We want a battery spraying drone for contractors who treat orchards and small fields. They fly it themselves and pay for their own repairs, so a bent arm or chipped propeller should be a bench job with hand tools. It has to carry 10 litres, put out at least 4.5 L/min at about 3.5 bar and cover a strip about 4 m wide. With a full tank it should hover for 0.13 h, just under 8 minutes, on the packs these people already own: 12 cells, 44.4 V, 16 Ah, 130 x 190 x 80 mm, 4 kg. It must also take the standard fan tips with a 15 mm flange that every farm shop sells.

Two people lift it off a pickup, so keep it under 18 kg with the pack in and the tank empty. Packed, it gets a space 750 x 750 mm and 650 high. Ready to fly, it has to stand on our 1.9 m square landing mat, propellers included. Expect landings at 2.5 g with a full tank, drifting chemical, dust and summer sun. The pilot needs a forward view and some light at dusk.

Plan on 300 a year. I'd like the build cost near $3,000 without the pack, because the contractors compare us with a tractor sprayer they already have. We're a machining and sheet-metal shop with two fitters on assembly, and any tooling has to pay for itself within two years.

**Design reasoning**

## What the 10 litres ask for

At the brief's limit the craft takes off at 18 + 10 = 28 kg, or 275 N. Its mass budget is 16 kg with the pack, so 26 kg is the budgeted case.

- **Flight:** 69 N per rotor in hover at 28 kg. I design the arms for 150 N each, together 600 / 275 = 2.2 times the weight, which only a fresh pack comes near.
- **Landing:** 28 kg x 2.5 g = 687 N. One skid may touch first.
- **Tank:** liquid, pack, pump and tank come to about 16 kg, or 390 N at 2.5 g.
- **Energy:** the pack holds 44.4 x 16 = 710 Wh.

## Fitting the mat and the pickup

| Choice | Option | At the brief's limits | Result |
|---|---|---|---|
| Rotors | Four, 762 mm | 919 apart, 157 between discs, 1,681 mm square | Chosen |
| | Six with the same disc area, 622 mm | 2,180 mm corner to corner with the same gap | Off the mat |
| Folding | Down, on a level pivot | Thrust closes the joint | Chosen |
| | Sideways, two arms along each side | 2 x 315 mm of arm in a 474 mm space | Arms collide |
| Frame | Aluminium tube and sheet | Arm tubes and body plates about 1.7 kg | Chosen |
| | Carbon tube and sheet | About 1.0 kg | Dearer, and the mass limit doesn't need it |
| Tank support | Clamps on the legs | Landing load goes straight into the legs | Chosen |
| | Hangers from the body | They must pass round the pack, and take the landing load through the body plate | More pieces |

The price aim decides the frame. Aluminium costs about 0.7 kg, but our own machines make all of it.

The fold sits 335 mm from the centre with its pivot 407 above the floor. The pod's outer end is 368 from the joint. Folded 95° down, it stays about 38 mm off the ground. The blades fold back along the arms, because a fixed 762 mm propeller wouldn't fit the packed space.

## Hovering on the contractor's pack

Four discs give 1.82 m². Ideal hover power at 26 kg is 255 N x 7.6 m/s = 1,940 W. With 55 % overall efficiency, that is 3,500 W from the pack. At 28 kg it rises to about 3,900 W, and 0.13 h takes 510 Wh, 72 % of the pack.

| Per rotor | Needed | Available |
|---|---|---|
| Hover torque, 26 kg | 875 W x 0.85 / 325 rad/s = 2.3 N m | 3.4 N m rated |
| Hover torque, 28 kg | 2.5 N m | 3.4 N m rated |
| Torque at 150 N | 2.3 x 150 / 64 = 5.4 N m | 6 N m peak |

The motors are bought 8120 outrunner sets of 100 rpm/V. They drive directly, so there is no reducer to service. At 44.4 V they can't pass 4,440 rpm, which keeps thrust under 64 x (4,440 / 3,100)² = 131 N, so only a fresh pack, at about 4,700 rpm, comes near 150 N. Each shaft runs in two 6001 bearings, for which 150 N is light. Air enters under the magnet ring, passes the winding and leaves through a fan cut into the bell. The speed controller lies on the pod's finned floor.

Each blade turns on a steel bush clamped by an M5 bolt, so changing a blade means undoing two bolts. Its pull at full speed is an estimated 2.3 kN, still to be proved by a spin test.

## Arms that thrust holds shut

The worst tube section is at the inner body clamp, where the dowels take the arm's moment: 150 N x 554 mm = 83 N m. A 35 x 1.5 tube has a section modulus of 1,268 mm³, or about 1,070 mm³ across the two 4.1 mm dowel holes, which gives 78 MPa. The holes' edges see about three times that, 233 MPa. 6061-T6 yields at about 275 MPa, so fatigue at these holes has to be worked out before release.

At the joint, 150 N x 315 mm = 47 N m presses the faces together above the pivot. Over 48 mm that is about 980 N. The latch therefore only has to hold the arm up on the ground and in a landing. Its hook is a 4.5° cam, below the friction angle, so it locks itself and follows wear. Disc springs brake the pivot, so a freed arm sinks gently.

Inside the body the arm's moment becomes a pair of forces in the two plates: 83 N m / 50 mm = 1,650 N. A 4 mm dowel at each plate takes it. This calls for 7075 sheet, as the bearing pressure in the 2 mm deck reaches 258 MPa, above the yield strength of 5052. On the stub's 1.5 mm wall it could reach 275 MPa if the clamps' grip took no share, so this joint needs a load test.

## Getting the liquid out

Four 110-03 tips pass about 5 L/min at 3.4 bar, which matches a bought 5 L/min diaphragm pump. Two twin nozzle bodies carry them, one under each rear rotor, so only two hoses run out along the arms. The downwash spreads the spray.

The nozzles hang about 270 mm under the arm and would hit the tank as the arm folds. Each drop rod therefore folds up first, and its hose elbow swivels with it. The pieces that carry the liquid are plastic, with FKM gaskets at the tank's outlet and the tips. The tank's inserts sit in blind bosses, so no screw pierces the wall.

## Materials and processes at 300 a year

| Pieces | Material | Process and its demands |
|---|---|---|
| Floor plate, deck plate, pump shelf | 7075-T6 | Laser-cut flat; dowel holes reamed |
| Battery tray, canopy brackets | 5052-H32 | Laser-cut and bent; inside radius equals thickness |
| Clamps, hinges, latches, pods, hubs, leg mounts, clevises | 6061-T6 | Milled; inside corners take a cutter |
| Motor bases, bells | 6061-T6 | Turned, then milled |
| Stubs, arms, legs, skids, mast | 6061-T6 tube | Sawn; all but the mast drilled |
| Shafts; bushes and brake sleeves | 420; 303 stainless | Turned; shafts hardened and ground |
| Blades, skid tees | PA6-GF30 | Injection moulded |
| Camera housing, pod lenses, nozzle caps | ASA, PC, acetal | Injection moulded; draft |
| Canopy | ASA | Thermoformed; 3° draft |
| Tank | HDPE | Rotationally moulded; 3 mm wall |
| Filler and outlet caps | PP | Turned; no threaded mould to pay off |
| Rod heads, drop rods | Acetal | Milled; turned |
| Gaskets, collars, bungs | Rubber, foam | Die-cut |

## Wiring and hoses that follow the folds

The pack feeds a distribution board between the body plates through a keyed anti-spark connector rated at 180 A. Hover at 28 kg draws 88 A. Each pod's power and signal leads run inside its arm, with spare turns for the fold. The 20.8 x 10 mm power plug passes the 28 mm bore of the hinge, so an arm comes off without soldering. A rim seal, grommets, collars and foam bungs keep most spray out of the body.

## Building it and repairing it

1. Fit the board and brackets to the floor plate, then the clamped stubs, leg mounts, deck and its electronics.
2. Add legs and skids, then the finished arms with their pods.
3. Fit out the tank on the bench, lift it between the legs and bolt its four clamps.
4. Add drop rods, hoses, satellite receiver and canopy, then the propellers; strap in the pack last.

The canopy comes off with six screws, and the pod plugs are reached through windows in the deck. The hinge halves are bonded and riveted to their tubes, so a bent tube is replaced with its hinge half.

## Check against the brief

Five safety tests hold up the release: the blades' spin test, the load test of the stubs' dowel joint, the fence's margin, the separate motor stop and the torque of the check for a held rotor. So do three strength sums: fatigue at the stubs' dowel holes, the floor plate's bending at the leg mounts and the thin metal under the motor's seat.

| Target | Verdict |
|---|---|
| 10 L | Tank drawn for 10 L; fill to be tested |
| At least 4.5 L/min near 3.5 bar | 5 L/min rated; to be tested with hoses |
| 4 m strip | To be tested |
| Orchards and small fields | Partly met: the fence needs 30 m of ground clear of people beyond the crop. This stays open: the buyer has to say whether people can be kept that far back; if not, the craft must fly lower and slower, until tests show that a smaller margin is safe |
| 0.13 h hover | 72 % of the pack on paper at 28 kg; to be tested |
| Pack 130 x 190 x 80 | Met, with nothing to spare: 194 between the tray's lips, less two 2 mm sponge pads, which must squeeze for a longer pack |
| Standard tips | Met: the 15 mm flange sits in the nozzle cap's 16 mm bore |
| Under 18 kg | Budget 16 kg; piece-by-piece estimate 17.2 kg; to be weighed |
| 750 x 750 x 650 packed | Met: about 670 x 670 x 581 |
| 1.9 m mat | Met: 1,681 mm |
| 2.5 g landing | To be tested; with one skid down each leg sees 343 N x 125 mm / 375 mm³ = 114 MPa; its mount brings up to 343 N x 141 mm = 48 N m into the 2.5 mm floor plate, whose bending must be worked out first; if the plate is too weak, it must be thicker or the mounts' heads wider |
| Chemical, dust, sun | To be tested |
| Forward view and light | View met: 1080p nose camera with a video link; light not shown yet: two lamps, brightness to be tested |
| Repairs with hand tools | Partly met: blades and arms unbolt, but a bent tube needs a new bonded assembly; we sell each tube as a spare, already bonded and riveted to its hinge half, with the outer half's pivot bushes pressed in |
| 300 a year, two-year tooling | Turned caps and sawn tubes serve it; payback not costed: the moulds have to be quoted and spread over 600 craft. The two fitters must finish about six a week; their hours per craft are still to be timed |
| $3,000 | Not costed; aluminium frame, two spray rods and plain tooling serve it, but bought pieces, machining and assembly must be priced before release |

The second of these weak spots is still open; each of the others has its safeguard:

- Four rotors can't fly on after losing one. The flight controller then stops the other three. It limits the craft to 10 m above its take-off point, by the barometer, and to 6 m/s. Over level ground a fall then lasts √(2 x 10 / 9.81) = 1.43 s and carries it 6 x 1.43 = 8.6 m; where the ground lies 10 m lower, it lasts √(2 x 20 / 9.81) = 2.02 s and carries it 12.1 m. It also holds the craft inside a mapped fence, which lies 30 m within the edge of ground clear of people. The rest of that margin is for wind and for the push of the three rotors before they stop; how far they throw the craft has to be tested. Where people may stand at a field's edge, its outer 30 m can't be sprayed: a field 100 m square keeps 40 x 40 m, or 16 %.
- The lead's way into the pod leaves only 1 mm of metal under the motor's seat. Its strength at full thrust and in a landing isn't shown yet; if the sum falls short, the way must be lowered or narrowed.
- Pulling the battery connector is the only hard isolation. Before a hand goes in among the propellers, a guarded switch on the remote control stops all four speed controllers over a line of its own. This is a separate wire in the signal leads from the radio receiver to the pods. It crosses the flight controller's case without touching the processor, so a hung processor can't block it. The speed controllers start only after they have seen the switch go on and off, which shows up a broken wire before each flight. The stop has to be tested with the processor hung.
- The cords that hold the stowed blades must be taken off before flight. The speed controllers first turn each rotor slowly, too weakly to throw a cord, and refuse to start if one is held; that torque has to be found by test.

design.py (build123d, millimetres) builds the pieces and their assembly, and ends with product, the parts list, where each made piece names the folder of its shop programs. Its other words: bodies: what moves as one, the first standing still; joins: how the copies of a body hold; joints: a tree, each at 0 in the pose drawn; stops: copies that meet at the end of a range; springs: their two ends; cables: drawn only; order: each copy with the way it comes from, and how far; show: about six seconds of the product at work; carries: the load of its use; yearly: how many are made in a year; spec: the ratings, loads, sizes and flows of such a product; drives: what moves each axis; tools: tool points with their payload; balances: it walks, flies, swims or balances. Part 1 of 4:

FILE: design.py
"""Agricultural sprayer quadcopter: 10 L, 1,300 mm wheelbase, arms that fold down."""
import functools
import math

from build123d import *


# ---- Layout. Arms 1 to 4 are numbered anticlockwise from the nose; rotors 1 and 3 turn anticlockwise
ARM_Z, ROTOR_R, FOLD_R = 435, 650, 335
ARM_ANGLES = (225, 315, 45, 135)
TUBE_D, TUBE_WALL = 35, 1.5
BOND, TUBE_PLAY = 0.1, 0.2  # play of a machined seat, and of a long or moulded socket for a drawn tube
SOFT_GRIP = 0.97  # the bore of rubber and foam against the tube that they are stretched over
LEAD_IN = 0.5  # chamfer at the mouth of a seat or fork
CLEAR = {3: 3.4, 4: 4.5, 5: 5.5}
PITCH = {3: 0.5, 4: 0.7, 5: 0.8}

# ---- Body
CLAMP_W, CLAMP_T, CLAMP_H, CLAMP_R, SPLIT = 53, 10, 24, (96, 148), 0.4
CLAMP_BOLT, CLAMP_SEAT, PLATE_BOLT, CLAMP_THREAD = 22, 9, 14, 8.5
DOWEL_D, DOWEL_L, DOWEL_PROUD, DOWEL_SEAT = 4, 12, 2, 4.03  # from the stub through its inner clamp into the plate, which takes 1,650 N of shear at full thrust
DOWEL_TIGHT = DOWEL_D - 0.02  # reamed in the clamp: its grip alone keeps the m6 dowel in
FLOOR_T, DECK_T = 2.5, 2
FLOOR_Z, DECK_Z = ARM_Z - CLAMP_H - FLOOR_T, ARM_Z + CLAMP_H
FLOOR_PLAN, DECK_PLAN = (130, 170, 161), (126, 156, 156)  # half width, half length, distance of the cut corners
RIM_SEAL_T, RIM_SEAL_SET, ARCH_TAB = 3, 2, (34, 2)  # a sponge strip on the floor plate's edge, squeezed by a third; at the arches a tab carries it out to the collars
GROMMET_AT, GROMMETS = ((-95, 0), (95, 0)), ((25, 19), (20, 15))  # hole, diameter of the skin
GROMMET_LEADS = (((2, -4.6, 8.5), (2, 4.6, 8.5), (-6, 0, 3)), ((1, 4.5, 3.5), (-3, -2, 3.5), (3, -2, 3)))  # x, y, diameter
WHIP_D, WHIP_AT = 6.5, ((-112, -26), (112, -26))
DECK_WINDOWS = ((-99, 0, 28, 44), (99, 0, 28, 44), (0, -144, 60, 48), (0, 134, 80, 28), (0, -48, 30, 22), (0, 48, 30, 22))  # x, y, width, length
PLUG_WINDOW = (65, 38, 40)  # over each pod's plug, for two fingers: radius, length, width
CANOPY_PLAN, CANOPY_WALL, CANOPY_DRAFT, CANOPY_EDGE, CANOPY_RIM = (134, 174, 165), 2, 3, 5, 0.5
DOME_H, DOME_R = 73, 1700
CROWN_H, CROWN_R, CROWN_Y, CROWN_SLOPE = 86, 800, 20, 25
CROWN_PLAN = ((62, -158), (92, -125), (90, -20), (83, 70), (66, 142), (50, 162))  # right half, at its foot
CROWN_FOOT, CREASE = 58, 1.5
RIDGE_ROWS = ((-104, 91, 66, 7), (-30, 95, 76, 9), (60, 99, 78, 9), (104, 101, 66, 7))  # y, x, top, spread of each flank over 18 of height
ARCH_W = TUBE_D + 2
COLLAR_D, COLLAR_T = 46, 5
BRACKET_W, BRACKET_T, BRACKET_H, BRACKET_FOOT, BRACKET_HOLE, BRACKET_IN = 12, 1.5, 16, 18, 10, 12
BRACKET_ASIDE, CLINCH_D = 50, 4.2
BOARD_SIZE, BOARD_CUT, BOARD_T, BOARD_LIFT = 108, 29, 2, 12
BOARD_HOLES = ((-22, -46), (22, -46), (22, 46), (-22, 46))
SOCKET_R, SMALL_SOCKETS, SENSE_AT, INLET_PADS, INLET_HOLE = 56, ((44, 0), (0, -44)), (0, 47), ((-41, -10.5), (-41, 10.5)), 6
XT90, XT30, SOCKET_PINS = (20.8, 10, 10.9, 27, 17), (10.2, 5.2, 5, 10, 10), SOCKET_R - 24.6  # width, height, pitch, length of socket and of plug; radius of the XT90's pins
MAIN_BODY, MAIN_L, MAIN_NOSE, MAIN_PIN, MAIN_PITCH = (22, 34), 41, (16, 28, 15), 10, 14  # the battery's connector
SIGNAL_PLUG, SIGNAL_DEPTH, SIGNAL_GRIP, PORT_H = (6.2, 3.4, 7), 4, 0.04, 7  # width, height, length
# The avionics: place along y, size, and x, y and heading of each socket
CONTROLLER = (0, (48, 72, 16), {"pod 1": (-24, -21, 180), "pod 2": (24, -21, 0), "pod 3": (24, 21, 0), "pod 4": (-24, 21, 180), "pump": (24, -7, 0), "satellites": (24, 7, 0),
                                "meter": (-24, -7, 180), "5 V in": (-12, -36, -90), "radio": (-12, 36, 90), "battery": (12, 36, 90)})
MODULE = (-88, (34, 54, 13), {"feed": (0, 27, 90), "5 V out": (-17, 0, 180), "12 V out": (17, 0, 0), "camera": (0, -27, -90), "lamps": (10, -27, -90)})
RADIO, AERIAL_Y = (88, (40, 56, 13), {"commands": (-20, -8, 180), "12 V in": (20, -8, 0)}), 12

# ---- Camera housing: z is the way it looks, y is up
CAMERA_Z, CAMERA_W, CAMERA_L, CAMERA_WALL = 26, 122, 26, 2
CAMERA_BACK, CAMERA_FRONT, CAMERA_ROUND = (-15, 32), (-13, 13), 12
SEAL_T, SEAL_SET, SEAL_IN, RUBBER_WASHER = 1, 0.7, 0.7, 1
SNOUT_D, SNOUT_L, BARREL_D, LAMP_D, LAMP_X = 22, 9, 14, 20, 41
LAMP_BOARD, LAMP_BOARD_Z, LAMP_BOARD_T, LAMP_PLUG_X = (104, 18), 12, 1.6, 11
BOSS_X, BOSS_Y, BOSS_D, PILOT_D = 22, 17, 6.6, 2.3
BOSS_ROWS = ((0, LAMP_BOARD_Z + LAMP_BOARD_T), (BOSS_Y, 0))

# ---- Fold: x runs out along the arm from the joint face
SLEEVE_D, SLEEVE_L, FLANGE_L, CABLE_BORE, CABLE_LIP = 40, 62, 12, 28, 1
PIVOT_Z, PIVOT_D, PIVOT_L, LUG_R, LUGS_W, KNUCKLE_W = -28, 6, 35, 7, 32, 16
BUSH_D, BUSH_LENGTH, BUSH_FLANGE, FORK_PLAY, FORK_FLOOR = 8, 6, (12, 1), 0.2, -8.5
FOLD, HORN_R, HORN_L = 95, 22, 22  # folded, the horns under the two halves meet face to face, out to HORN_R from the pivot
BRAKE_D, BRAKE_FLANGE, BRAKE_GAP, BRAKE_DISCS = 9, (13, 1.2), 0.3, 3  # the brake's sleeve slides in one lug
BRAKE_DISC, ROD_DISC, DISC_RISE = (12.5, 6.2, 0.7), (8, 4.2, 0.4), 0.08  # DIN 2093 A: outside, inside, thickness; the cone that is left when it is fitted
CATCH_W, CATCH_Z, HOOK_Z, HOOK_DROP, HOOK_SPARE = 22, 29, 23, 2.2, 2.5  # the hook's face is an arc about a point HOOK_DROP under its pin; it can seat HOOK_SPARE deeper
LATCH_X, LATCH_Z, LATCH_PIN, LATCH_PIN_L, EAR_R, LEVER_W, SADDLE_Z = 16, 26, 4, 25, 6.5, 14, 20.5
END_PLAY, NUT_SPACER = 0.2, 2  # of the latch's shoulder screw; a spacer keeps each nut off the neck of the thread
EARS_W = LATCH_PIN_L - END_PLAY
LATCH_LIFT = 13.5
SPRING_X, SPRING_Z, SPRING_L, SPRING_D, SPRING_WIRE, SPRING_SEAT = 42, 19.5, 16.5, 9, 1, 11
SPRING_COILS, SPRING_FREE = 6, 22  # 15 N as fitted, 33 N with the latch open
BUNG_D, BUNG_L, ARM_LEADS = 29, 6, ((-5, 8), (4, 3))  # height and diameter of the power lead and the signal lead at the fold
RIVET_X, RIVET_SEAT, RIVET_HOLE = (-46, 27), 19.6, 3.3  # rivets through the tubes in the inner and the outer half
STUB_START, HOSE_CLIP_R = 84, 508

# ---- Pod: the origin is on the rotor axis, level with the tube's axis
POD_R, POD_TOP, POD_BOTTOM, POD_FLOOR, POD_ROOM_R, REGISTER_R, REGISTER_Z = 44.5, 6, -18, -10.5, 40.5, 42.5, 4
NECK_END, NECK_START, NECK_W, NECK_BOTTOM, NECK_ROUND, SOCKET_END = -115, -46, 40, -25, 10, -53
CAP_L, CAP_W, CAP_EAR, CAP_SCREWS = 24, 60, 5, ((-6, -25), (6, -25), (-6, 25), (6, 25))
CAP_X, EAR_BOTTOM = NECK_END + CAP_L / 2, -8
FIN_PITCH, FIN_GAP, FIN_DEPTH = 6, 3, 5
LOCATOR_X, LOCATOR_HOLE = -74.5, 4.1  # an M4 screw from below enters the arm tube, sets the rotor upright and keeps the pod on
COLUMN_CIRCLE, COLUMN_R, COLUMN_SEAT, COLUMN_BORE = 37, 5, -9.5, 6.5
LEAD_D, LEAD_L, LEAD_Z, LED_Z = 14, 14.5, -4, -6
ROD_X, PAD, PAD_SCREWS = -23, 32, 11.5
LENS_W, LENS_Z, LENS_X, LENS_WALL = 38, (-19, -1), 53, 1.5
BASE_TOP, TOWER_D, TOWER_TOP, STATOR_SEAT_D, TOWER_BORE = 11, 34, 37, 38, 24
INLET_Z, INLET_W = 9, 3  # the base's rim steps down under the magnet ring, where the cooling air enters
BEARING_D, BEARING_W, BEARING_Z, BEARING_SEATS = 28, 8, (6, 29), (27.98, 28.02)  # 6001: the lower in an N7 seat, the upper sliding in H7
WAVE_WASHER = (27.6, 23, 0.3, 1.4)  # under the upper bearing: outside, inside, thickness, fitted height
PHASE_X, PHASE_PLUG, PHASE_Z, PHASE_PITCH, PHASE_PIN = 28, (8, 22), (2, 9), 6.5, (3.5, 7)  # the motor's plug mates as the motor goes on
CONTROLLER_R, CONTROLLER_T = 35, 3.6
STATOR_D, STATOR_H, STATOR_Z, SLOTS, POLES = 81, 20, 15.5, 36, 42
RING_Z, RING_BORE, MAGNET_T = (12, 38), 86, 2
BELL_TOP, BELL_WEB, BELL_BOSS_D, HUB_Z = 44.5, 2, 38, 46
FAN_WAYS, FAN_W, FAN_START, FAN_Z, TRIM_R, TRIM_D = 12, 12, 28, 40, 37, 3  # ways of the fan under the bell, which clears the winding with the wave washer flat, and pockets for balancing putty between them
SHAFT_D, SHAFT_END, SHAFT_HEAD_D, SHAFT_HEAD_H, CLIP_GROOVE, CLIP_SLOT = 12, 3, 16, 3, 11.5, 1.1  # DIN 471

# ---- Propeller
HUB_CIRCLE, HUB_FLANGE, HUB_PAD, HUB_END_R, PILLAR = 26, 6, 11.5, 10, (10, 26)
BLADE_PIVOT, PROPELLER_D, ROOT_T, ROOT_R, WASHER_T, BLADE_BUSH_D, BUSH_SUNK = 32, 762, 10, 13, 1.6, 8, 2
ROOT_PLAY, O_RING_BORE, O_RING_CORD, O_RING_GROOVE = 0.3, 13, 2, (2.6, 1.3)  # an O-ring in the hub plate, squeezed by a fifth, presses the washers on each root
ROOT_CORE, NECK_CORE = (8.6, 2, 2.6), (44, (-4.5, 1, 6.5), -1)  # radius, width and floor of a ring hollow in each face of the root; end, places and ceiling of three under the neck
HUB_H, HUB_PLATE_T, HUB_WAIST = HUB_PAD + ROOT_T + 2 * WASHER_T + ROOT_PLAY, 6, 14
BLADE_Z = HUB_Z + HUB_PAD + WASHER_T + ROOT_T / 2
BLADE_L = PROPELLER_D / 2 - BLADE_PIVOT
# Along the blade, leading edge, trailing edge, thickness, angle of an 11 inch pitch
BLADE_ROWS = ((0, 11, 12, 9.6, 0), (14, 13, 15, 9.3, 3), (32, 16, 24, 7.4, 12), (55, 20, 36, 5.7, 19), (82, 23, 39, 5, 20), (125, 22, 34, 4.4, 16),
              (175, 20, 27, 3.7, 12), (225, 17, 21, 3, 10), (275, 15, 16, 2.4, 8.5), (320, 12, 11, 1.8, 7.5), (BLADE_L, 7, 9, 1.3, 7))
TRAILING_LAND, CONING = 0.8, 9  # the tip stands higher than the root
STOWED, BLADE_SWING = 4.3, (221.9, 215.1)  # a stowed blade leans in toward its mate; it swings until either edge meets the hub
ROTOR_POSE = (2.5, 0, 2.5, 0)
KEEPER_X, CORD_D, HOOK_AT = (-138, -210), 6, ((-41, 70.5), (26, 70.5))
KEEPER_SPAN = (((3, 73.8), (28, 68), (50, 58), (52, 53), (-52, 70)), ((-5, 73.8), (-25, 70.5), (-40, 65.5), (-42.5, 61), (37.5, 69)))  # the cord over the blades of each hand

# ---- Landing gear: z runs up the leg from the skid's axis
SKID_X, SKID_L, FOAM_D, FOAM_L = 260, 590, 42, 200
LEG_D, LEG_WALL, LEG_Y, LEG_LEAN, FITTING_D = 20, 1.5, 62, 20, 26
SKID_Z = FOAM_D / 2
LEG_REACH = (FLOOR_Z - SKID_Z) / math.cos(math.radians(LEG_LEAN))
LEG_START, LEG_L, PLUG_HEAD = 12, 388, 3
TEE_L, TEE_H, TEE_BOLT, TEE_SEAT = 44, 46, 32, 15
MOUNT_HEAD, MOUNT_NECK, MOUNT_L, MOUNT_BOLT, MOUNT_SEAT = (26, 38), 16, 46, 32, 12.4
MOUNT_SCREWS = ((-6.5, -14.5), (6.5, -14.5), (-6.5, 14.5), (6.5, 14.5))
HANGER_H, HANGER_W, HANGER_T, HANGER_R, HANGER_JAW, HANGER_HOLE = 20, 14, 5, 13.5, 7, 4.2

# ---- Tank, in the product's x and y; its core is rounded out by TANK_ROUND
TANK_WALL, TANK_ROUND, TANK_BOTTOM, TANK_TOP = 3, 14, 135, 286
SPOUT_AT, SPOUT_TILT, SPOUT_R, SPOUT_L, SPOUT_ROUND = (0, -211, 274), 25, 60, 125, 10
TANK_FRONT_VIEW = ((60, 149), (129, 208), (129, 256), (84, 272))  # right half
TANK_SIDE_VIEW = ((-88, 149), (-150, 205), (-136, 262), (-116, 272), (152, 272), (168, 252), (168, 149 + 22 * math.tan(math.radians(SPOUT_TILT))), (146, 149))
TANK_TOP_VIEW = ((82, -150), (129, -88), (129, 120), (92, 168))
TANK_FACET = ((76, -150, 205), (8, -4, -5))  # a point and the normal of the lower front corner
LEDGE_X, LEDGE_W, LEDGE_Z, HANG_X = 118, 34, 260, 129
SPOUT_NOSE, SPOUT_ROOT, SPOUT_BLEND = 5, -104, 3  # the spout reaches further forward than its neck
SPOUT_FLOOR = ((0, -258, 226), 20)  # it drains back into the tank
TANK_EDGE = 4.8
NECK_PITCH, NECK_TURNS, NECK_LEAD, BEAD_H, BEAD_W, BEAD_PLAY, RELIEF_PLAY = 6, 1.75, 7, 1.7, 3.2, 0.4, 0.5  # both necks have a moulded 60 degree thread that ends NECK_LEAD under the top
NECK_D, NECK_H, MOUTH_D = 93, 22, 78
SUMP_D, SUMP_H, DRAIN_D = 46, 24, 24
FILLER_D, FILLER_H, FILLER_WALL, FLUTES, FLUTE_D, FLUTE_DEPTH = 104, 22, 2.5, 30, 10, 0.8
CAP_SEAT, CAP_RELIEF, CAP_OFF = 1.5, 5, 900  # depth of the gasket's seat, width of the thread's relief, degrees until a cap is free
VENT_D, VENT_PORT, VENT_CIRCLE = 4.5, 1.5, 9
LINER_T, LINER_SET, GASKET_T, GASKET_SET = 3, 2.1, 2, 1.6  # free and squeezed: the filler's foam ring, the outlet's rubber ring
SUMP_Y, STRAINER_RIM, OUTLET_D, OUTLET_BOSS, OUTLET_BOSS_D = -62, 28, 56, 8, 22  # the sump lies forward, where the liquid runs in flight
INSERTS = {4: (7, 11), 5: (8, 14)}  # thread: diameter over the knurl and length of a blind insert
INSERT_BITE, INSERT_WELL = 0.5, 2  # its hole is so much smaller than the knurl; a cored well under it takes the melt and the drill's point
INSERT_PRESS, INSERT_STOCK = 0.1, 0.5  # inserts are usually moulded in; here each is pressed hot into a cored boss that is drilled to size
INSERT_PROUD = 2  # what is screwed on bears on the brass, and the straps pass under the tray
SPARE_INSERTS = ((-71, -113), (0, -113), (71, -113))  # for a radar's bracket
TRAY_SCREWS = ((-72, -52), (72, -52), (-72, 108), (72, 108))
PUMP_INSERTS = ((-45, -20), (45, -20), (-45, 84), (45, 84))
TRAY_SIZE, TRAY_Y, SHEET_T, STRAP_Y, STRAP_W, STRAP_T = (158, 190), 28, 2, (-20, 76), 20, 1.2
LIP_W, LIP_H, LIP_PAD = 80, 16, (76, 10, 2)  # a padded lip at each end of the tray stops the battery
BATTERY, BATTERY_PAD, PAD_X = (130, 190, 80), (24, 180, 2), 50
SHELF_T, FOOT_T = 3, 9
TRAY_Z, SHELF_Z = TANK_TOP + INSERT_PROUD, TANK_BOTTOM - INSERT_PROUD - SHELF_T
PUMP_AT, PUMP_FEET, PUMP_DROP = (0, 45), ((-24, -24), (24, -24), (-24, 24), (24, 24)), 32
METER_AT, METER_FEET, PORT_DROP = (-116, -68), ((-8, 20), (8, 20)), 24
BIG_ELBOW, SMALL_ELBOW = (17.5, 30), (10, 20)  # height of the hose's axis, reach
SWIVEL_R, SWIVEL_H, SWIVEL_BEAD = 3.4, 6.5, (3.8, 1.2)  # the stem's spigot, and the radius and height of the bead that keeps the elbow on it
TEE_AT, TEE_TURN, TEE_D, TEE_LUGS = (172, -47), 36, 19, ((-13, 13), (13, 13))
G18, G14 = (9.73, 0.907), (13.16, 1.337)  # pipe threads G1/8 and G1/4: major diameter, pitch

# ---- Drop rod: the origin is its pivot under the pod
ROD_PIVOT_Z, CLEVIS_T, CHEEK_R, CHEEKS_W, CHEEK_ROOT, TONGUE_W, TONGUE_PLAY = -50, 3, 8, 18, 22, 9.5, 0.06
HEAD_W, HEAD_END, HEAD_PORT, VALVE_Z = 18, -44, -17, -142
ROD_D, ROD_BORE, ROD_END, ROD_THREAD, ROD_ENGAGED = 14, 7, 13, 10.5, 9  # G1/4 at both ends, on PTFE tape
# Nozzle body: the origin is on the valve's axis, which runs along -y
NOZZLE_TOP, VALVE_D, VALVE_FACE, VALVE_RIM, VALVE_CAP, VALVE_KNOB = 34, 25, 19, -8, (31, 5), (17, 15)  # diameter and top of the valve's cap and of its knob
CHAMBER_D, SEAT_D, CHAMBER_FLOOR, WAY_D, PLUNGER_D, PLUNGER_T, VALVE_LIFT = 18, 8, 3.5, 4, 12, 3.5, 1.5
BRANCH_ANGLE, BRANCH_L, BRANCH_THREAD, BRANCH_D, BRANCH_PITCH, BRANCH_CORE = 22, 72, 12, 17.46, 1.588, 16  # 11/16-16 nozzle thread
RED_D, RED_L, RED_WINGS, TIP_FLANGE, TIP_D = 30, 17, 46, 15, 11

# ---- Antenna mast, on stub 3
MAST_R, MAST_D, MAST_FOOT, MAST_L, MAST_BOSS, PUCK_D = 213, 14, 21, 108, 33, 74
MAST_TIE, LEG_TIE = 72, 345  # how far up the mast and the front legs the leads are tied

UP, DOWN = (Align.CENTER, Align.CENTER, Align.MIN), (Align.CENTER, Align.CENTER, Align.MAX)
CUT = Mode.SUBTRACT


def sin(a):
    return math.sin(math.radians(a))


def cos(a):
    return math.cos(math.radians(a))


def tan(a):
    return math.tan(math.radians(a))


def facing(origin, z, x=None):
    return Plane(origin, x_dir=x, z_dir=z).location


def across(x, y, z):
    """On the side y of a piece, z pointing away from it."""
    return facing((x, y, z), (0, math.copysign(1, y), 0), (1, 0, 0))


def mirrored(half):
    """A symmetric outline from its right half."""
    return [*half, *((-x, y) for x, y in reversed(half))]


def octagon(half_w, half_l, corner, inset=0.0):
    w, l, c = half_w - inset, half_l - inset, (corner - inset) * math.sqrt(2)
    return mirrored([(c - l, -l), (w, w - c), (w, c - w), (c - l, l)])


def outline(points):
    return Polygon(*points, align=None)


def turned(points):
    """A body of revolution about z from its (radius, z) profile."""
    with BuildPart() as part:
        with BuildSketch(Plane.XZ):
            outline(points)
        revolve(axis=Axis.Z)
    return part.part


def tube(d, bore, length):
    with BuildPart() as part:
        with BuildSketch():
            Circle(d / 2)
            Circle(bore / 2, mode=CUT)
        extrude(amount=length)
    return part.part


def sink(d, depth):
    """A flat-bottomed hole down from each current location."""
    Cylinder(d / 2, depth, align=DOWN, mode=CUT)


def lead_in(d):
    """A chamfer on the mouth of the hole at each current location."""
    Cone(d / 2, d / 2 + LEAD_IN, LEAD_IN, align=DOWN, mode=CUT)


def corners_near(sketch, *spots):
    return [min(sketch.vertices(), key=lambda v: math.dist((v.X, v.Y), spot)) for spot in spots]


def is_smooth(edge, solid):
    """Whether the faces on both sides of an edge are tangent there."""
    normals = [f.normal_at(edge @ 0.5) for f in solid.faces() if any(edge.is_same(e) for e in f.edges())]
    return normals[0].dot(normals[-1]) > 0.999


def on_circle(radius, angles=(45, 135, 225, 315)):
    return [(radius * cos(a), radius * sin(a)) for a in angles]


# ======== Body
CLAMP_HOLES = [(r * cos(a) - t * sin(a), r * sin(a) + t * cos(a)) for a in ARM_ANGLES for r in CLAMP_R for t in (-PLATE_BOLT, PLATE_BOLT)]
DOWEL_SPOTS = on_circle(CLAMP_R[0])
MOUNT_X = SKID_X - LEG_REACH * sin(LEG_LEAN)
MOUNT_HOLES = [(side * MOUNT_X + x, end * LEG_Y + y) for side in (-1, 1) for end in (-1, 1) for x, y in MOUNT_SCREWS]
# Each bracket's frame: on the floor plate's top, a rubber washer inside the canopy's wall, x outward
WALL_IN = (CANOPY_WALL + RUBBER_WASHER) / cos(CANOPY_DRAFT) + FLOOR_T * tan(CANOPY_DRAFT)
BRACKETS = [Rot(0, 0, a) * Pos(CANOPY_PLAN[2] - WALL_IN, side * BRACKET_ASIDE, FLOOR_T) for a, side in zip(ARM_ANGLES, (1, -1, 1, -1))]
BRACKETS += [Rot(0, 0, a) * Pos(CANOPY_PLAN[0] - WALL_IN, 0, FLOOR_T) for a in (0, 180)]
BRACKET_WALL = Rot(0, 90 - CANOPY_DRAFT, 0) * Pos(-BRACKET_HOLE, 0, 0)  # the hole for the clinch nut, z out of the wall
CAMERA_ON_CANOPY = facing((0, -CANOPY_PLAN[1] + CAMERA_Z * tan(CANOPY_DRAFT), CAMERA_Z), (0, -cos(CANOPY_DRAFT), sin(CANOPY_DRAFT)), (1, 0, 0))
CAMERA_HOLES = ((-BOSS_X, BOSS_Y, CLEAR[3]), (BOSS_X, BOSS_Y, CLEAR[3]), (0, 0, 10))  # x, y, diameter


def floor_outline():
    with BuildSketch() as flat:
        outline(octagon(*FLOOR_PLAN))
        fillet(flat.vertices(), 8)
        with PolarLocations(FLOOR_PLAN[2] + ARCH_TAB[1] / 2, 4, 45):
            Trapezoid(*ARCH_TAB, 25, rotation=-90)
    return flat.sketch


def make_floor_plate():
    with BuildPart() as plate:
        with BuildSketch():
            add(floor_outline())
            with Locations(*CLAMP_HOLES, *MOUNT_HOLES, *BOARD_HOLES, *(tuple((at * Pos(-BRACKET_IN, 0)).position)[:2] for at in BRACKETS)):
                Circle(CLEAR[3] / 2, mode=CUT)
            with Locations(*DOWEL_SPOTS):
                Circle(DOWEL_SEAT / 2, mode=CUT)
            for at, (d, _) in zip(GROMMET_AT, GROMMETS):
                with Locations(at):
                    Circle(d / 2, mode=CUT)
            with Locations(*WHIP_AT):
                Circle(WHIP_D / 2, mode=CUT)
        extrude(amount=FLOOR_T)
    return plate.part


def make_deck_plate():
    with BuildPart() as plate:
        with BuildSketch() as flat:
            outline(octagon(*DECK_PLAN))
            fillet(flat.vertices(), 8)
            with Locations(*CLAMP_HOLES):
                Circle(CLEAR[3] / 2, mode=CUT)
            with Locations(*DOWEL_SPOTS):
                Circle(DOWEL_SEAT / 2, mode=CUT)
            for x, y, w, l in DECK_WINDOWS:
                with Locations((x, y)):
                    RectangleRounded(w, l, 10, mode=CUT)
            with PolarLocations(PLUG_WINDOW[0], 4, 45):
                RectangleRounded(*PLUG_WINDOW[1:], 10, mode=CUT)
        extrude(amount=DECK_T)
    return plate.part


def make_arm_clamp():
    """Half a clamp: the tube runs along x, the plate lies on its top."""
    with BuildPart() as clamp:
        with BuildSketch(Plane.YZ):
            with Locations((0, (CLAMP_H + SPLIT) / 2)):
                Rectangle(CLAMP_W, CLAMP_H - SPLIT)
            Circle(TUBE_D / 2, mode=CUT)
        extrude(amount=CLAMP_T / 2, both=True)
        with Locations((0, -CLAMP_BOLT, CLAMP_H)):
            sink(CLEAR[3], CLAMP_H)
            sink(6, CLAMP_H - CLAMP_SEAT)
        with Locations(facing((0, CLAMP_BOLT, SPLIT), (0, 0, -1)), (0, -PLATE_BOLT, CLAMP_H), (0, PLATE_BOLT, CLAMP_H)):
            sink(3, CLAMP_THREAD)  # M3, for the other half's screw and for the plate's
            sink(3 - PITCH[3], CLAMP_THREAD + 1)
        with Locations((0, 0, CLAMP_H)):
            sink(DOWEL_TIGHT, CLAMP_H)
            lead_in(DOWEL_TIGHT)
    return clamp.part


def make_canopy_bracket():
    with BuildPart() as bracket:
        with BuildSketch(Plane.XZ) as side:
            lean, t = tan(CANOPY_DRAFT), BRACKET_T
            top = (-BRACKET_H * sin(CANOPY_DRAFT), BRACKET_H * cos(CANOPY_DRAFT))
            heel = (-t / cos(CANOPY_DRAFT) - t * lean, t)
            outline([(-BRACKET_FOOT, 0), (0, 0), top, (top[0] - t * cos(CANOPY_DRAFT), top[1] - t * sin(CANOPY_DRAFT)), heel, (-BRACKET_FOOT, t)])
            fillet(corners_near(side, heel), t)
            fillet(corners_near(side, (0, 0)), 2 * t)
        extrude(amount=BRACKET_W / 2, both=True)
        with Locations(Pos(-BRACKET_IN, 0, BRACKET_T), BRACKET_WALL):
            sink(CLINCH_D, BRACKET_T)
    return bracket.part


def dome(top, radius, y):
    with BuildPart() as cap:
        with Locations((0, y, top - radius)):
            Sphere(radius, rotation=(0, 90, 0))
    return cap.part


def ridge(inset):
    """The right ridge: a roof with a round crest that rises out of the shoulder and sinks into it again."""
    with BuildPart() as part:
        for y, x, top, half in RIDGE_ROWS:
            with BuildSketch(Plane.XZ.offset(-y)) as section:
                crest, flank = 4 - inset, math.degrees(math.atan2(half, 18))
                with BuildLine():
                    left, right = ((x + way * crest * cos(flank), top - 4 + crest * sin(flank)) for way in (-1, 1))
                    spread = (left[1] - CROWN_FOOT + 6) * tan(flank)
                    ThreePointArc(left, (x, top - inset), right)
                    Polyline(right, (right[0] + spread, CROWN_FOOT - 6), (left[0] - spread, CROWN_FOOT - 6), left)
                make_face()
        loft()
    return part.part


@functools.cache
def canopy_form(inset, below=0):
    """The canopy as a solid, set in by inset and carried on below its rim."""
    with BuildPart() as crown:
        with BuildSketch(Plane.XY.offset(CROWN_FOOT)) as foot:
            outline(mirrored(CROWN_PLAN))
            if inset:
                offset(amount=-inset / cos(CROWN_SLOPE), kind=Kind.INTERSECTION)
            fillet(foot.vertices(), 30 - inset)
        extrude(amount=32, taper=CROWN_SLOPE)
        add(dome(CROWN_H - inset, CROWN_R - inset, CROWN_Y), mode=Mode.INTERSECT)
        fillet(crown.faces().filter_by(GeomType.SPHERE)[0].edges(), 6 - inset)
    with BuildPart() as form:
        with BuildSketch(Plane.XY.offset(-below)) as plan:
            outline(octagon(*CANOPY_PLAN, inset / cos(CANOPY_DRAFT) - below * tan(CANOPY_DRAFT)))
            fillet(plan.vertices(), 12 - inset + below * tan(CANOPY_DRAFT))
        extrude(amount=DOME_H + below + 2, taper=CANOPY_DRAFT)
        add(dome(DOME_H - inset, DOME_R - inset, 0), mode=Mode.INTERSECT)
        fillet(form.faces().filter_by(GeomType.SPHERE)[0].edges(), CANOPY_EDGE - inset)
        add(crown.part)
        right = ridge(inset)
        add(right)
        add(right.mirror(Plane.YZ))
        fillet([e for e in form.edges() if e.center().Z > CROWN_FOOT and not is_smooth(e, form.part)], CREASE + inset)
    return form.part


def make_canopy():
    with BuildPart() as canopy:
        add(canopy_form(0))
        add(canopy_form(CANOPY_WALL, 5), mode=CUT)
        split(bisect_by=Plane.XY.offset(CANOPY_RIM))  # clear of the leg mounts
        for a in ARM_ANGLES:  # arches that drop over the stubs
            with BuildSketch(Plane(Rot(0, 0, a) * Plane.YZ.offset(CANOPY_PLAN[2] - 10).location)):
                SlotCenterToCenter(2 * (ARM_Z - FLOOR_Z), ARCH_W, rotation=90)
            extrude(amount=15, mode=CUT)
        with Locations(*(at * BRACKET_WALL * Pos(0, 0, 4) for at in BRACKETS)):
            sink(CLEAR[3], 8)
        for x, y, d in CAMERA_HOLES:
            with Locations(CAMERA_ON_CANOPY * Pos(x, y, 2)):
                sink(d, 8)
    return canopy.part


def make_arm_collar():
    """It is pushed up against the canopy's leaning wall, and closes its arch round a stub; y is up."""
    with BuildPart() as collar:
        with BuildSketch() as flat:
            Circle(COLLAR_D / 2)
            Rectangle(COLLAR_D, ARM_Z - FLOOR_Z, align=(Align.CENTER, Align.MAX))
            fillet(flat.vertices().group_by(Axis.Y)[0], 4)
            Circle(TUBE_D * SOFT_GRIP / 2, mode=CUT)
        extrude(amount=COLLAR_T)
    return collar.part


def camera_form(inset):
    """The housing as a solid; the room inside it (inset) runs out past the rim."""
    with BuildPart() as form:
        for z in (-inset, CAMERA_L - inset):
            low, high = (b + (f - b) * z / CAMERA_L for b, f in zip(CAMERA_BACK, CAMERA_FRONT))
            with BuildSketch(Plane.XY.offset(z)):
                with Locations((0, (low + high - 0.15 * inset) / 2)):
                    RectangleRounded(CAMERA_W - 2 * z * tan(2) - 2 * inset, high - low - 2.15 * inset, CAMERA_ROUND - inset)
        loft()
        fillet(form.edges().group_by(Axis.Z)[-1], 3 - inset)
    return form.part


def make_camera_housing():
    with BuildPart() as housing:
        add(camera_form(0))
        with BuildPart():  # raised brow
            for z, w, top in ((0, 84, CAMERA_BACK[1] + 1.2), (CAMERA_L - 4, 58, CAMERA_FRONT[1] + 4)):
                with BuildSketch(Plane.XY.offset(z)):
                    with Locations((0, top - 4)):
                        Trapezoid(w, 8, 50)
            loft()
        with Locations((0, 0, CAMERA_L)):
            Cone(SNOUT_D / 2, SNOUT_D / 2 - 1, SNOUT_L, align=UP)
        add(camera_form(CAMERA_WALL), mode=CUT)
        with Locations((0, 0, CAMERA_L - CAMERA_WALL)):
            Cone(SNOUT_D / 2 - 2, SNOUT_D / 2 - 3, SNOUT_L, align=UP, mode=CUT)
        with BuildPart():  # bosses for the lamp board and for the canopy's screws
            for y, z in BOSS_ROWS:
                with Locations((-BOSS_X, y, z), (BOSS_X, y, z)):
                    Cone(BOSS_D / 2 - 0.4, BOSS_D / 2, CAMERA_L - z, align=UP)
                    Cone(PILOT_D / 2, PILOT_D / 2 - 0.1, 9.5, align=UP, mode=CUT)
            add(camera_form(CAMERA_WALL / 2), mode=Mode.INTERSECT)
        with Locations((0, 0, CAMERA_L + SNOUT_L)):
            sink(BARREL_D + BOND, 4)
        with Locations((-LAMP_X, 0, CAMERA_L), (LAMP_X, 0, CAMERA_L)):
            sink(LAMP_D + BOND, CAMERA_WALL)
    return housing.part


def make_camera_gasket():
    with BuildPart() as gasket:
        with BuildSketch():
            with Locations((0, sum(CAMERA_BACK) / 2)):
                RectangleRounded(CAMERA_W - 2 * SEAL_IN, CAMERA_BACK[1] - CAMERA_BACK[0] - 2 * SEAL_IN, CAMERA_ROUND)
            for x, y, d in CAMERA_HOLES:
                with Locations((x, y)):
                    Circle(d / 2, mode=CUT)
        extrude(amount=SEAL_T)
    return gasket.part


def make_lamp_board():
    with BuildPart() as board:
        with BuildSketch():
            RectangleRounded(*LAMP_BOARD, 6)
            with Locations((-BOSS_X, 0), (BOSS_X, 0)):
                Circle(1.6, mode=CUT)
            Circle(2.5, mode=CUT)  # for the camera's lead
        extrude(amount=LAMP_BOARD_T)
    return board.part


def make_power_board():
    with BuildPart() as board:
        with BuildSketch() as flat:
            Rectangle(BOARD_SIZE, BOARD_SIZE)
            chamfer(flat.vertices(), BOARD_CUT)
            with Locations(*BOARD_HOLES):
                Circle(1.6, mode=CUT)
            with Locations(*INLET_PADS):
                Circle(INLET_HOLE / 2, mode=CUT)
            with PolarLocations(SOCKET_PINS, 4, 45):
                with Locations((0, -XT90[2] / 2), (0, XT90[2] / 2)):
                    Circle(1.9, mode=CUT)
            with Locations(*(Pos(*at) * Rot(0, 0, a) * Pos(0, side * XT30[2] / 2) for at, a in zip(SMALL_SOCKETS, (0, 90)) for side in (-1, 1))):
                Circle(0.9, mode=CUT)
        extrude(amount=BOARD_T)
    return board.part


# ======== Arms
STUB_L = FOLD_R - FLANGE_L - STUB_START
ARM_TUBE_L = ROTOR_R + SOCKET_END - FOLD_R - FLANGE_L
STUB_RIVET, ARM_RIVET = -RIVET_X[0] - FLANGE_L, RIVET_X[1] - FLANGE_L  # from the end that lies in the hinge
STUB_DOWEL, DOWEL_HOLE, ARM_LOCATOR = FOLD_R - FLANGE_L - CLAMP_R[0], DOWEL_D + 0.1, ARM_TUBE_L + LOCATOR_X - SOCKET_END


def drilled_tube(length, rivet, pin, pin_d):
    """A level hole for the hinge's rivets, and an upright one that clocks the other end."""
    with BuildPart() as part:
        add(tube(TUBE_D, TUBE_D - 2 * TUBE_WALL, length))
        with Locations(facing((0, 0, rivet), (0, 1, 0))):
            Hole(RIVET_HOLE / 2)
        with Locations(facing((0, 0, pin), (1, 0, 0))):
            Hole(pin_d / 2)
    return part.part


def make_stub():
    return drilled_tube(STUB_L, STUB_RIVET, STUB_DOWEL, DOWEL_HOLE)


def make_arm_tube():
    return drilled_tube(ARM_TUBE_L, ARM_RIVET, ARM_LOCATOR, LOCATOR_HOLE)


def make_cable_bung():
    """It shuts the stub against spray and grips the leads; the slits that they go in by aren't drawn."""
    with BuildPart() as bung:
        with BuildSketch():
            Circle(BUNG_D / 2)
            for z, d in ARM_LEADS:
                with Locations((0, z)):
                    Circle(d / 2, mode=CUT)
        extrude(amount=BUNG_L)
    return bung.part


def sleeve_features(way, rivet_x):
    """Tube socket, cable way and rivet holes of a hinge half whose sleeve points that way along x."""
    with Locations(facing((way * SLEEVE_L, 0, 0), (way, 0, 0))):
        sink(TUBE_D + TUBE_PLAY, SLEEVE_L - FLANGE_L)
        sink(CABLE_BORE, SLEEVE_L)
        lead_in(TUBE_D + TUBE_PLAY)
    with Locations(facing((0, 0, 0), (-way, 0, 0))):  # the leads slide over this lip as the arm folds
        Cone(CABLE_BORE / 2, CABLE_BORE / 2 + CABLE_LIP, CABLE_LIP, align=DOWN, mode=CUT)
    with Locations(*(facing((rivet_x, side * SLEEVE_D / 2, 0), (0, side, 0)) for side in (-1, 1))):
        sink(7, SLEEVE_D / 2 - RIVET_SEAT)
        sink(RIVET_HOLE, 4)


def on_sleeve(y, way):
    return [(side * y, way * math.sqrt(SLEEVE_D**2 / 4 - y**2)) for side in (-1, 1)]


FORK = (-KNUCKLE_W / 2 - BUSH_FLANGE[1], KNUCKLE_W / 2 + BUSH_FLANGE[1] + FORK_PLAY)  # the brake presses the knuckle against the first of its sides
HORN_ANGLE = (180 - FOLD) / 2  # under the level


def horn(way, start):
    """The side view of a horn that points that way along x, from start on its stop face round to the sleeve."""
    tip_x, tip_z = HORN_R * cos(HORN_ANGLE), PIVOT_Z - HORN_R * sin(HORN_ANGLE)
    return [(way * start * cos(HORN_ANGLE), PIVOT_Z - start * sin(HORN_ANGLE)), (way * tip_x, tip_z), (way * HORN_L, tip_z + (HORN_L - tip_x) / tan(HORN_ANGLE)), (way * HORN_L, 0)]


def keel_section():
    with BuildSketch(Plane.YZ) as keel:
        Circle(SLEEVE_D / 2)
        Rectangle(KNUCKLE_W, HORN_R - PIVOT_Z, align=(Align.CENTER, Align.MAX))
        fillet(corners_near(keel, *on_sleeve(KNUCKLE_W / 2, -1)), 4.5)
    return keel.sketch


def make_inner_hinge():
    with BuildPart() as half:
        extrude(keel_section(), amount=-HORN_L)
        with BuildSketch(Plane.XZ):
            outline([(0, 0), *horn(-1, 0)])
        extrude(amount=SLEEVE_D, both=True, mode=Mode.INTERSECT)
        with BuildSketch(Plane.YZ) as flange:
            Circle(SLEEVE_D / 2)
            Rectangle(CATCH_W, CATCH_Z, align=(Align.CENTER, Align.MIN))
            Rectangle(LUGS_W, LUG_R - PIVOT_Z, align=(Align.CENTER, Align.MAX))
            fillet(corners_near(flange, *on_sleeve(CATCH_W / 2, 1), *on_sleeve(LUGS_W / 2, -1)), 4.5)
        extrude(amount=-FLANGE_L)
        with BuildSketch(Plane.YZ):
            Circle(SLEEVE_D / 2)
        extrude(amount=-SLEEVE_L)
        with BuildSketch(Plane.XZ) as lug:
            with Locations((LUG_R / 2, PIVOT_Z)):
                Rectangle(LUG_R, 2 * LUG_R)
            fillet(lug.vertices().group_by(Axis.X)[-1], 5)
        extrude(amount=LUGS_W / 2, both=True)
        with BuildSketch(Plane.YZ.offset(FORK_FLOOR)):
            with Locations((sum(FORK) / 2, PIVOT_Z - 4)):
                RectangleRounded(FORK[1] - FORK[0], 32, 3.2)
        extrude(amount=LUG_R - FORK_FLOOR, mode=CUT)
        with BuildSketch(Plane.XY.offset(PIVOT_Z)):  # the fork's lead-in
            outline([(LUG_R - LEAD_IN, FORK[0]), (LUG_R, FORK[0] - LEAD_IN), (LUG_R, FORK[1] + LEAD_IN), (LUG_R - LEAD_IN, FORK[1])])
        extrude(amount=LUG_R, both=True, mode=CUT)
        with Locations(across(0, LUGS_W / 2, PIVOT_Z)):
            Hole(PIVOT_D / 2)
            sink(BRAKE_D, LUGS_W / 2)
        sleeve_features(-1, RIVET_X[0])
    return half.part


def make_outer_hinge():
    knuckle_r = LUG_R - 0.2
    with BuildPart() as half:
        with BuildSketch(Plane.YZ) as section:
            Circle(SLEEVE_D / 2)
            Rectangle(EARS_W, LATCH_Z + EAR_R, align=(Align.CENTER, Align.MIN))
            fillet(corners_near(section, *on_sleeve(EARS_W / 2, 1)), 6.5)
        extrude(amount=SLEEVE_L)
        with BuildSketch(Plane.XZ) as side:  # ears that run out toward the tube
            feet, peak = ((8, SADDLE_Z), (SLEEVE_L - 5, SADDLE_Z)), ((9.5, LATCH_Z + EAR_R), (LATCH_X + 4, LATCH_Z + EAR_R))
            outline([(0, -SLEEVE_D), (SLEEVE_L, -SLEEVE_D), (SLEEVE_L, SADDLE_Z), feet[1], peak[1], peak[0], feet[0], (0, SADDLE_Z)])
            fillet(corners_near(side, *feet, *peak), 4.2)
        extrude(amount=SLEEVE_D, both=True, mode=Mode.INTERSECT)
        with Locations((SLEEVE_L / 2, 0, SADDLE_Z)):
            Box(SLEEVE_L, LEVER_W + 0.3, 20, align=UP, mode=CUT)
        with BuildPart():  # keel, with the knuckle and the horn
            extrude(keel_section(), amount=HORN_L)
            with Locations((0, 0, PIVOT_Z)):
                Box(2 * LUG_R, KNUCKLE_W, 2 * knuckle_r)
            with BuildSketch(Plane.XZ) as knuckle:
                root, shoulder = horn(1, knuckle_r), (-knuckle_r, PIVOT_Z + knuckle_r)
                with BuildLine():
                    CenterArc((0, PIVOT_Z), knuckle_r, 180, 180 - HORN_ANGLE)
                    Polyline(*root, (0, 0), (0, PIVOT_Z + knuckle_r), shoulder, (-knuckle_r, PIVOT_Z))
                make_face()
                fillet(corners_near(knuckle, shoulder), 3.3)
                fillet(corners_near(knuckle, root[0]), 4.2)
            extrude(amount=SLEEVE_D, both=True, mode=Mode.INTERSECT)
        with Locations(*(across(0, side * KNUCKLE_W / 2, PIVOT_Z) for side in (-1, 1))):
            sink(BUSH_D, KNUCKLE_W)
            lead_in(BUSH_D)
        with Locations(facing((LATCH_X, 0, LATCH_Z), (0, 1, 0))):
            Hole(LATCH_PIN / 2)
        with Locations((SPRING_X, 0, SADDLE_Z)):
            sink(SPRING_SEAT, SADDLE_Z - SPRING_Z)
        sleeve_features(1, RIVET_X[1])
    return half.part


BRAKE_L, BRAKE_R, BRAKE_BORE = LUGS_W / 2 + FORK[0] + BRAKE_GAP, BRAKE_D / 2 - 0.02, PIVOT_D + 0.02
BRAKE_PROFILE = [(BRAKE_BORE / 2, 0), (BRAKE_R - 0.3, 0), (BRAKE_R, 0.3), (BRAKE_R, BRAKE_L), (BRAKE_FLANGE[0] / 2, BRAKE_L), (BRAKE_FLANGE[0] / 2, BRAKE_L + BRAKE_FLANGE[1]),
                 (BRAKE_BORE / 2, BRAKE_L + BRAKE_FLANGE[1])]


def make_brake_sleeve():
    """Disc springs press it on the knuckle with 1,900 N: 3 N m of friction let a freed arm sink gently, and keep it folded."""
    return turned(BRAKE_PROFILE)


def make_latch_lever():
    """Its hook is a cam of 4.5 degrees, self-locking at any depth, that seats on the inner half's flange and draws the joint tight; a thumb on the tail lifts it."""
    centre = LATCH_Z - HOOK_DROP
    radius, throat, heel = math.hypot(LATCH_X + FLANGE_L, CATCH_Z - centre), CATCH_Z + HOOK_SPARE + 2.7, SADDLE_Z + HOOK_SPARE / 2

    def on_cam(z):
        return LATCH_X - math.sqrt(radius**2 - (z - centre) ** 2), z

    reach, drop = SLEEVE_L - 1 - LATCH_X, LATCH_Z - SADDLE_Z  # pressed down, the tail stops on the saddle
    tail = (LATCH_X + reach * cos(LATCH_LIFT) + drop * sin(LATCH_LIFT), LATCH_Z + reach * sin(LATCH_LIFT) - drop * cos(LATCH_LIFT))
    nose, back, belly = -FLANGE_L - 10, (SPRING_X + 6, SPRING_Z + SPRING_L + 2.5), (28, 26)
    with BuildPart() as lever:
        with BuildSketch(Plane.XZ) as side:
            with BuildLine():
                ThreePointArc(on_cam(throat), on_cam(CATCH_Z), on_cam(HOOK_Z))
                Polyline(on_cam(HOOK_Z), (-FLANGE_L - 2, HOOK_Z), (nose, CATCH_Z), (nose, 42), (-3, 43), (LATCH_X, 40), back, (tail[0], tail[1] + 3), tail, belly,
                         (20, heel), (3, heel), (3, throat), on_cam(throat))
            make_face()
            fillet(corners_near(side, on_cam(throat), (3, throat), belly, (nose, 42), (-3, 43), back), 2.6)
            with Locations((LATCH_X, LATCH_Z)):
                Circle(LATCH_PIN / 2 + 0.025, mode=CUT)
        extrude(amount=CATCH_W / 2, both=True)
        with Locations(*(across(SLEEVE_L / 2 + 2, side * LEVER_W / 2, 30) for side in (-1, 1))):  # the tail is narrower, and lies between the ears
            Box(SLEEVE_L + 2, 30, CATCH_W, align=UP, mode=CUT)
        with Locations((SPRING_X, 0, SPRING_Z + SPRING_L)):
            sink(SPRING_SEAT, SPRING_L)
    return lever.part


def make_latch_spring():
    return tube(SPRING_D, SPRING_D - 2 * SPRING_WIRE, SPRING_L)


def cap_section(sketch):
    Circle(NECK_W / 2 + 0.5)
    Rectangle(CAP_W, 2 * (SPLIT + CAP_EAR))
    root = math.sqrt((NECK_W / 2 + 0.5) ** 2 - (SPLIT + CAP_EAR) ** 2)
    fillet(corners_near(sketch, (-root, SPLIT + CAP_EAR), (root, SPLIT + CAP_EAR)), 2.6)
    Circle(TUBE_D / 2, mode=CUT)
    split(bisect_by=Plane.XZ.offset(-SPLIT), keep=Keep.BOTTOM)


def make_tube_cap():
    with BuildPart() as cap:
        with BuildSketch(Plane.YZ) as section:
            cap_section(section)
        extrude(amount=CAP_L / 2, both=True)
        with Locations(*((x, y, SPLIT + CAP_EAR) for x, y in CAP_SCREWS)):
            sink(CLEAR[3], CAP_EAR)
    return cap.part


def make_mast_foot():
    with BuildPart() as foot:
        with BuildSketch(Plane.YZ) as section:
            Rectangle(MAST_D + 7, MAST_BOSS, align=(Align.CENTER, Align.MIN))
            cap_section(section)
            fillet(corners_near(section, *on_sleeve(MAST_D / 2 + 3.5, 1)), 3.2)
        extrude(amount=CAP_L / 2, both=True)
        with Locations(*((x, y, SPLIT + CAP_EAR) for x, y in CAP_SCREWS)):
            sink(3, CAP_EAR)  # M3
        with Locations((0, 0, MAST_BOSS)):
            sink(MAST_D + BOND, MAST_BOSS - MAST_FOOT)
    return foot.part


def make_mast():
    return tube(MAST_D, MAST_D - 2, MAST_L)


# ======== Pods
COLUMNS = on_circle(COLUMN_CIRCLE)
PAD_HOLES = [(ROD_X + x, y) for x in (-PAD_SCREWS, PAD_SCREWS) for y in (-PAD_SCREWS, PAD_SCREWS)]
NECK_GAPS = [x for k in range(11) for x in [NECK_START - FIN_PITCH * k - 4.5] if x != LOCATOR_X]
POD_GAPS = [FIN_PITCH * k + 1.5 for k in range(-7, 7)]

def make_pod_housing():
    cap_end = NECK_END + CAP_L
    with BuildPart() as pod:
        with BuildSketch(Plane.XY.offset(POD_BOTTOM)) as plan:
            Circle(POD_R)
            Rectangle(-NECK_END, NECK_W, align=(Align.MAX, Align.CENTER))
            root = -math.sqrt(POD_R**2 - NECK_W**2 / 4)
            fillet(corners_near(plan, (root, -NECK_W / 2), (root, NECK_W / 2)), 8.5)
        extrude(amount=POD_TOP - POD_BOTTOM)
        with BuildSketch(Plane.YZ.offset(NECK_START)) as neck:
            with Locations((0, NECK_BOTTOM)):
                Rectangle(NECK_W, NECK_W / 2 - NECK_BOTTOM, align=(Align.CENTER, Align.MIN))
            fillet(neck.vertices().group_by(Axis.Y)[-1], NECK_ROUND)
        extrude(amount=NECK_END - NECK_START)
        with BuildSketch(Plane.XY.offset(EAR_BOTTOM)) as ears:
            with Locations((CAP_X, 0)):
                Rectangle(CAP_L, CAP_W)
            with Locations((cap_end, 0)):
                Rectangle(20, NECK_W)
            fillet(corners_near(ears, (cap_end, -NECK_W / 2), (cap_end, NECK_W / 2)), 5.2)
        extrude(amount=-SPLIT - EAR_BOTTOM)
        with Locations((CAP_X, 0, -SPLIT)):  # saddle for the tube cap
            Box(CAP_L + 1, CAP_W + 2, NECK_W, align=UP, mode=CUT)
        with Locations(facing((NECK_END, 0, 0), (-1, 0, 0))):
            sink(TUBE_D + TUBE_PLAY, SOCKET_END - NECK_END)
            lead_in(TUBE_D + TUBE_PLAY)
        with Locations(facing((LOCATOR_X, 0, NECK_BOTTOM), (0, 0, -1))):
            sink(4, -NECK_BOTTOM)  # M4
        with Locations(facing((SOCKET_END, 0, LEAD_Z), (-1, 0, 0))):
            sink(LEAD_D, LEAD_L)
        with BuildSketch(Plane.XY.offset(POD_FLOOR)) as room:  # for the speed controller
            Circle(POD_ROOM_R)
            with Locations(*COLUMNS):
                Circle(COLUMN_R, mode=CUT)
            fillet([v for v in room.vertices() if abs(v.Y) > 1 and Vector(v).length > POD_ROOM_R - 0.01], 4.2)
        extrude(amount=POD_TOP - POD_FLOOR, mode=CUT)
        with Locations((0, 0, POD_TOP)):
            sink(2 * REGISTER_R, POD_TOP - REGISTER_Z)
        with BuildSketch(Plane.XY.offset(NECK_BOTTOM)):  # cooling fins
            with Locations(*((x, 0) for x in NECK_GAPS)):
                Rectangle(FIN_GAP, NECK_W + 2)
        extrude(amount=FIN_DEPTH, mode=CUT)
        with BuildSketch(Plane.XY.offset(POD_BOTTOM)):
            for x in POD_GAPS:  # the gaps stop at the drop rod's pad
                if abs(x - ROD_X) < PAD / 2 + FIN_GAP:
                    with Locations((x, -PAD / 2 - 20), (x, PAD / 2 + 20)):
                        SlotOverall(40, FIN_GAP, rotation=90)
                else:
                    with Locations((x, 0)):
                        Rectangle(FIN_GAP, 2 * POD_R + 2)
        extrude(amount=FIN_DEPTH, mode=CUT)
        with Locations(*((x, y, REGISTER_Z) for x, y in COLUMNS)):
            sink(CLEAR[3], 30)
        with Locations(*((x, y, COLUMN_SEAT) for x, y in COLUMNS)):
            sink(COLUMN_BORE, COLUMN_SEAT - POD_BOTTOM)
        with Locations(*((x, y, POD_FLOOR) for x, y in PAD_HOLES), *((CAP_X + x, y, -SPLIT) for x, y in CAP_SCREWS)):
            sink(3, 8)  # M3; where no drop rod hangs, the pad's holes drain the pod
        with Locations(facing((POD_R, 0, LED_Z), (1, 0, 0))):
            sink(5.1, 6)
    return pod.part


def lens_form(inset):
    with BuildPart() as form:
        with BuildSketch(Plane.YZ.offset(LENS_X - inset)):
            with Locations((0, sum(LENS_Z) / 2)):
                RectangleRounded(LENS_W - 2 * inset - 3, LENS_Z[1] - LENS_Z[0] - 2 * inset - 3, 3 - inset)
        extrude(amount=inset - 16, taper=-6)
        fillet(form.edges().group_by(Axis.X)[-1], 2 - inset)
    return form.part


def make_pod_lens():
    with BuildPart() as lens:
        add(lens_form(0))
        add(lens_form(LENS_WALL), mode=CUT)
        Cylinder(POD_R, 60, mode=CUT)
    return lens.part


SEAT_R, WASHER_Z = [d / 2 for d in BEARING_SEATS], BEARING_Z[1] - WAVE_WASHER[3]
BASE_UNDER = [(REGISTER_R - 0.55, REGISTER_Z), (REGISTER_R - 0.05, REGISTER_Z + 0.5), (REGISTER_R - 0.05, POD_TOP + 0.2), (POD_R, POD_TOP + 0.2)]
BASE_TOWER = [(TOWER_D / 2 - 0.5, TOWER_TOP), (TOWER_D / 2, TOWER_TOP - 0.5), (TOWER_D / 2, STATOR_Z), (STATOR_SEAT_D / 2, STATOR_Z), (STATOR_SEAT_D / 2, BASE_TOP),
              (POD_R - INLET_W - 2, BASE_TOP), (POD_R - INLET_W, INLET_Z), (POD_R, INLET_Z)]
LOWER_SEAT = [(SEAT_R[0] + LEAD_IN, REGISTER_Z), (SEAT_R[0], REGISTER_Z + LEAD_IN), (SEAT_R[0], BEARING_Z[0] + BEARING_W), (TOWER_BORE / 2, BEARING_Z[0] + BEARING_W)]
UPPER_SEAT = [(SEAT_R[1] + LEAD_IN, TOWER_TOP), (SEAT_R[1], TOWER_TOP - LEAD_IN), (SEAT_R[1], WASHER_Z), (TOWER_BORE / 2, WASHER_Z)]


def make_motor_base():
    with BuildPart() as base:
        add(turned([*BASE_UNDER, *BASE_TOWER[::-1], *UPPER_SEAT, *LOWER_SEAT[::-1]]))
        with Locations(*((x, y, BASE_TOP) for x, y in COLUMNS)):
            sink(3, 8)  # M3
        with BuildSketch(Plane.XY.offset(REGISTER_Z)):  # seat of the phase plug
            with Locations((PHASE_X, 0)):
                SlotOverall(PHASE_PLUG[1] + BOND, PHASE_PLUG[0] + BOND, rotation=90)
        extrude(amount=BASE_TOP - REGISTER_Z, mode=CUT)
    return base.part


BELL_SPIGOT_R, BELL_INSIDE, BELL_RIM = RING_BORE / 2 - 0.015, BELL_TOP - BELL_WEB, RING_Z[1] - 2.3
BELL_OUTSIDE = [(BELL_SPIGOT_R - 0.3, BELL_RIM), (BELL_SPIGOT_R, BELL_RIM + 0.3), (BELL_SPIGOT_R, RING_Z[1]), (POD_R, RING_Z[1]), (POD_R, BELL_TOP - 1),
                (POD_R - 1, BELL_TOP), (BELL_BOSS_D / 2, BELL_TOP), (BELL_BOSS_D / 2, HUB_Z)]
BELL_HOLLOW = [(BELL_SPIGOT_R - 2, BELL_RIM), (BELL_SPIGOT_R - 2, FAN_Z), (8.3, FAN_Z), (8.3, TOWER_TOP), (SHAFT_D / 2, TOWER_TOP)]
TRIM_POCKETS = on_circle(TRIM_R, [(k + 0.5) * 360 / FAN_WAYS for k in range(FAN_WAYS)])
HUB_HOLES = on_circle(HUB_CIRCLE / 2)


def make_bell():
    """Its underside is a fan: about 3 L/s in hover, in under the magnet ring, up through the stator and out over the ring.
    With its ring and shaft it is balanced to G6.3, by putty in the pockets."""
    with BuildPart() as bell:
        add(turned([*BELL_OUTSIDE, (SHAFT_D / 2 + LEAD_IN, HUB_Z), (SHAFT_D / 2, HUB_Z - LEAD_IN), *BELL_HOLLOW[::-1]]))
        with BuildSketch(Plane.XY.offset(BELL_RIM)):
            with PolarLocations(FAN_START + POD_R / 2, FAN_WAYS):
                SlotCenterToCenter(POD_R, FAN_W)
        extrude(amount=BELL_INSIDE - BELL_RIM, mode=CUT)
        with Locations(*((x, y, BELL_INSIDE) for x, y in TRIM_POCKETS)):
            sink(TRIM_D, BELL_INSIDE - FAN_Z)
        with Locations(*((x, y, HUB_Z) for x, y in HUB_HOLES)):
            sink(3, 8)  # M3
    return bell.part


SHAFT_PRESS, CLIP_Z = 0.03, BEARING_Z[0] - 1  # the wave washer draws the circlip up against the lower bearing
SHAFT_PROFILE = [(0, SHAFT_END), (SHAFT_D / 2 - 0.5, SHAFT_END), (SHAFT_D / 2, SHAFT_END + 0.5), (SHAFT_D / 2, CLIP_Z), (CLIP_GROOVE / 2, CLIP_Z),
                 (CLIP_GROOVE / 2, CLIP_Z + CLIP_SLOT), (SHAFT_D / 2, CLIP_Z + CLIP_SLOT), (SHAFT_D / 2, TOWER_TOP), ((SHAFT_D + SHAFT_PRESS) / 2, TOWER_TOP + 0.5), ((SHAFT_D + SHAFT_PRESS) / 2, HUB_Z),
                 (SHAFT_HEAD_D / 2 - 0.03, HUB_Z), (SHAFT_HEAD_D / 2 - 0.03, HUB_Z + SHAFT_HEAD_H - 0.5), (SHAFT_HEAD_D / 2 - 0.53, HUB_Z + SHAFT_HEAD_H), (0, HUB_Z + SHAFT_HEAD_H)]


def make_motor_shaft():
    """Its head takes the thrust from the bell and centres the hub."""
    return turned(SHAFT_PROFILE)


# ======== Propellers
PIVOTS = ((0, -BLADE_PIVOT), (0, BLADE_PIVOT))
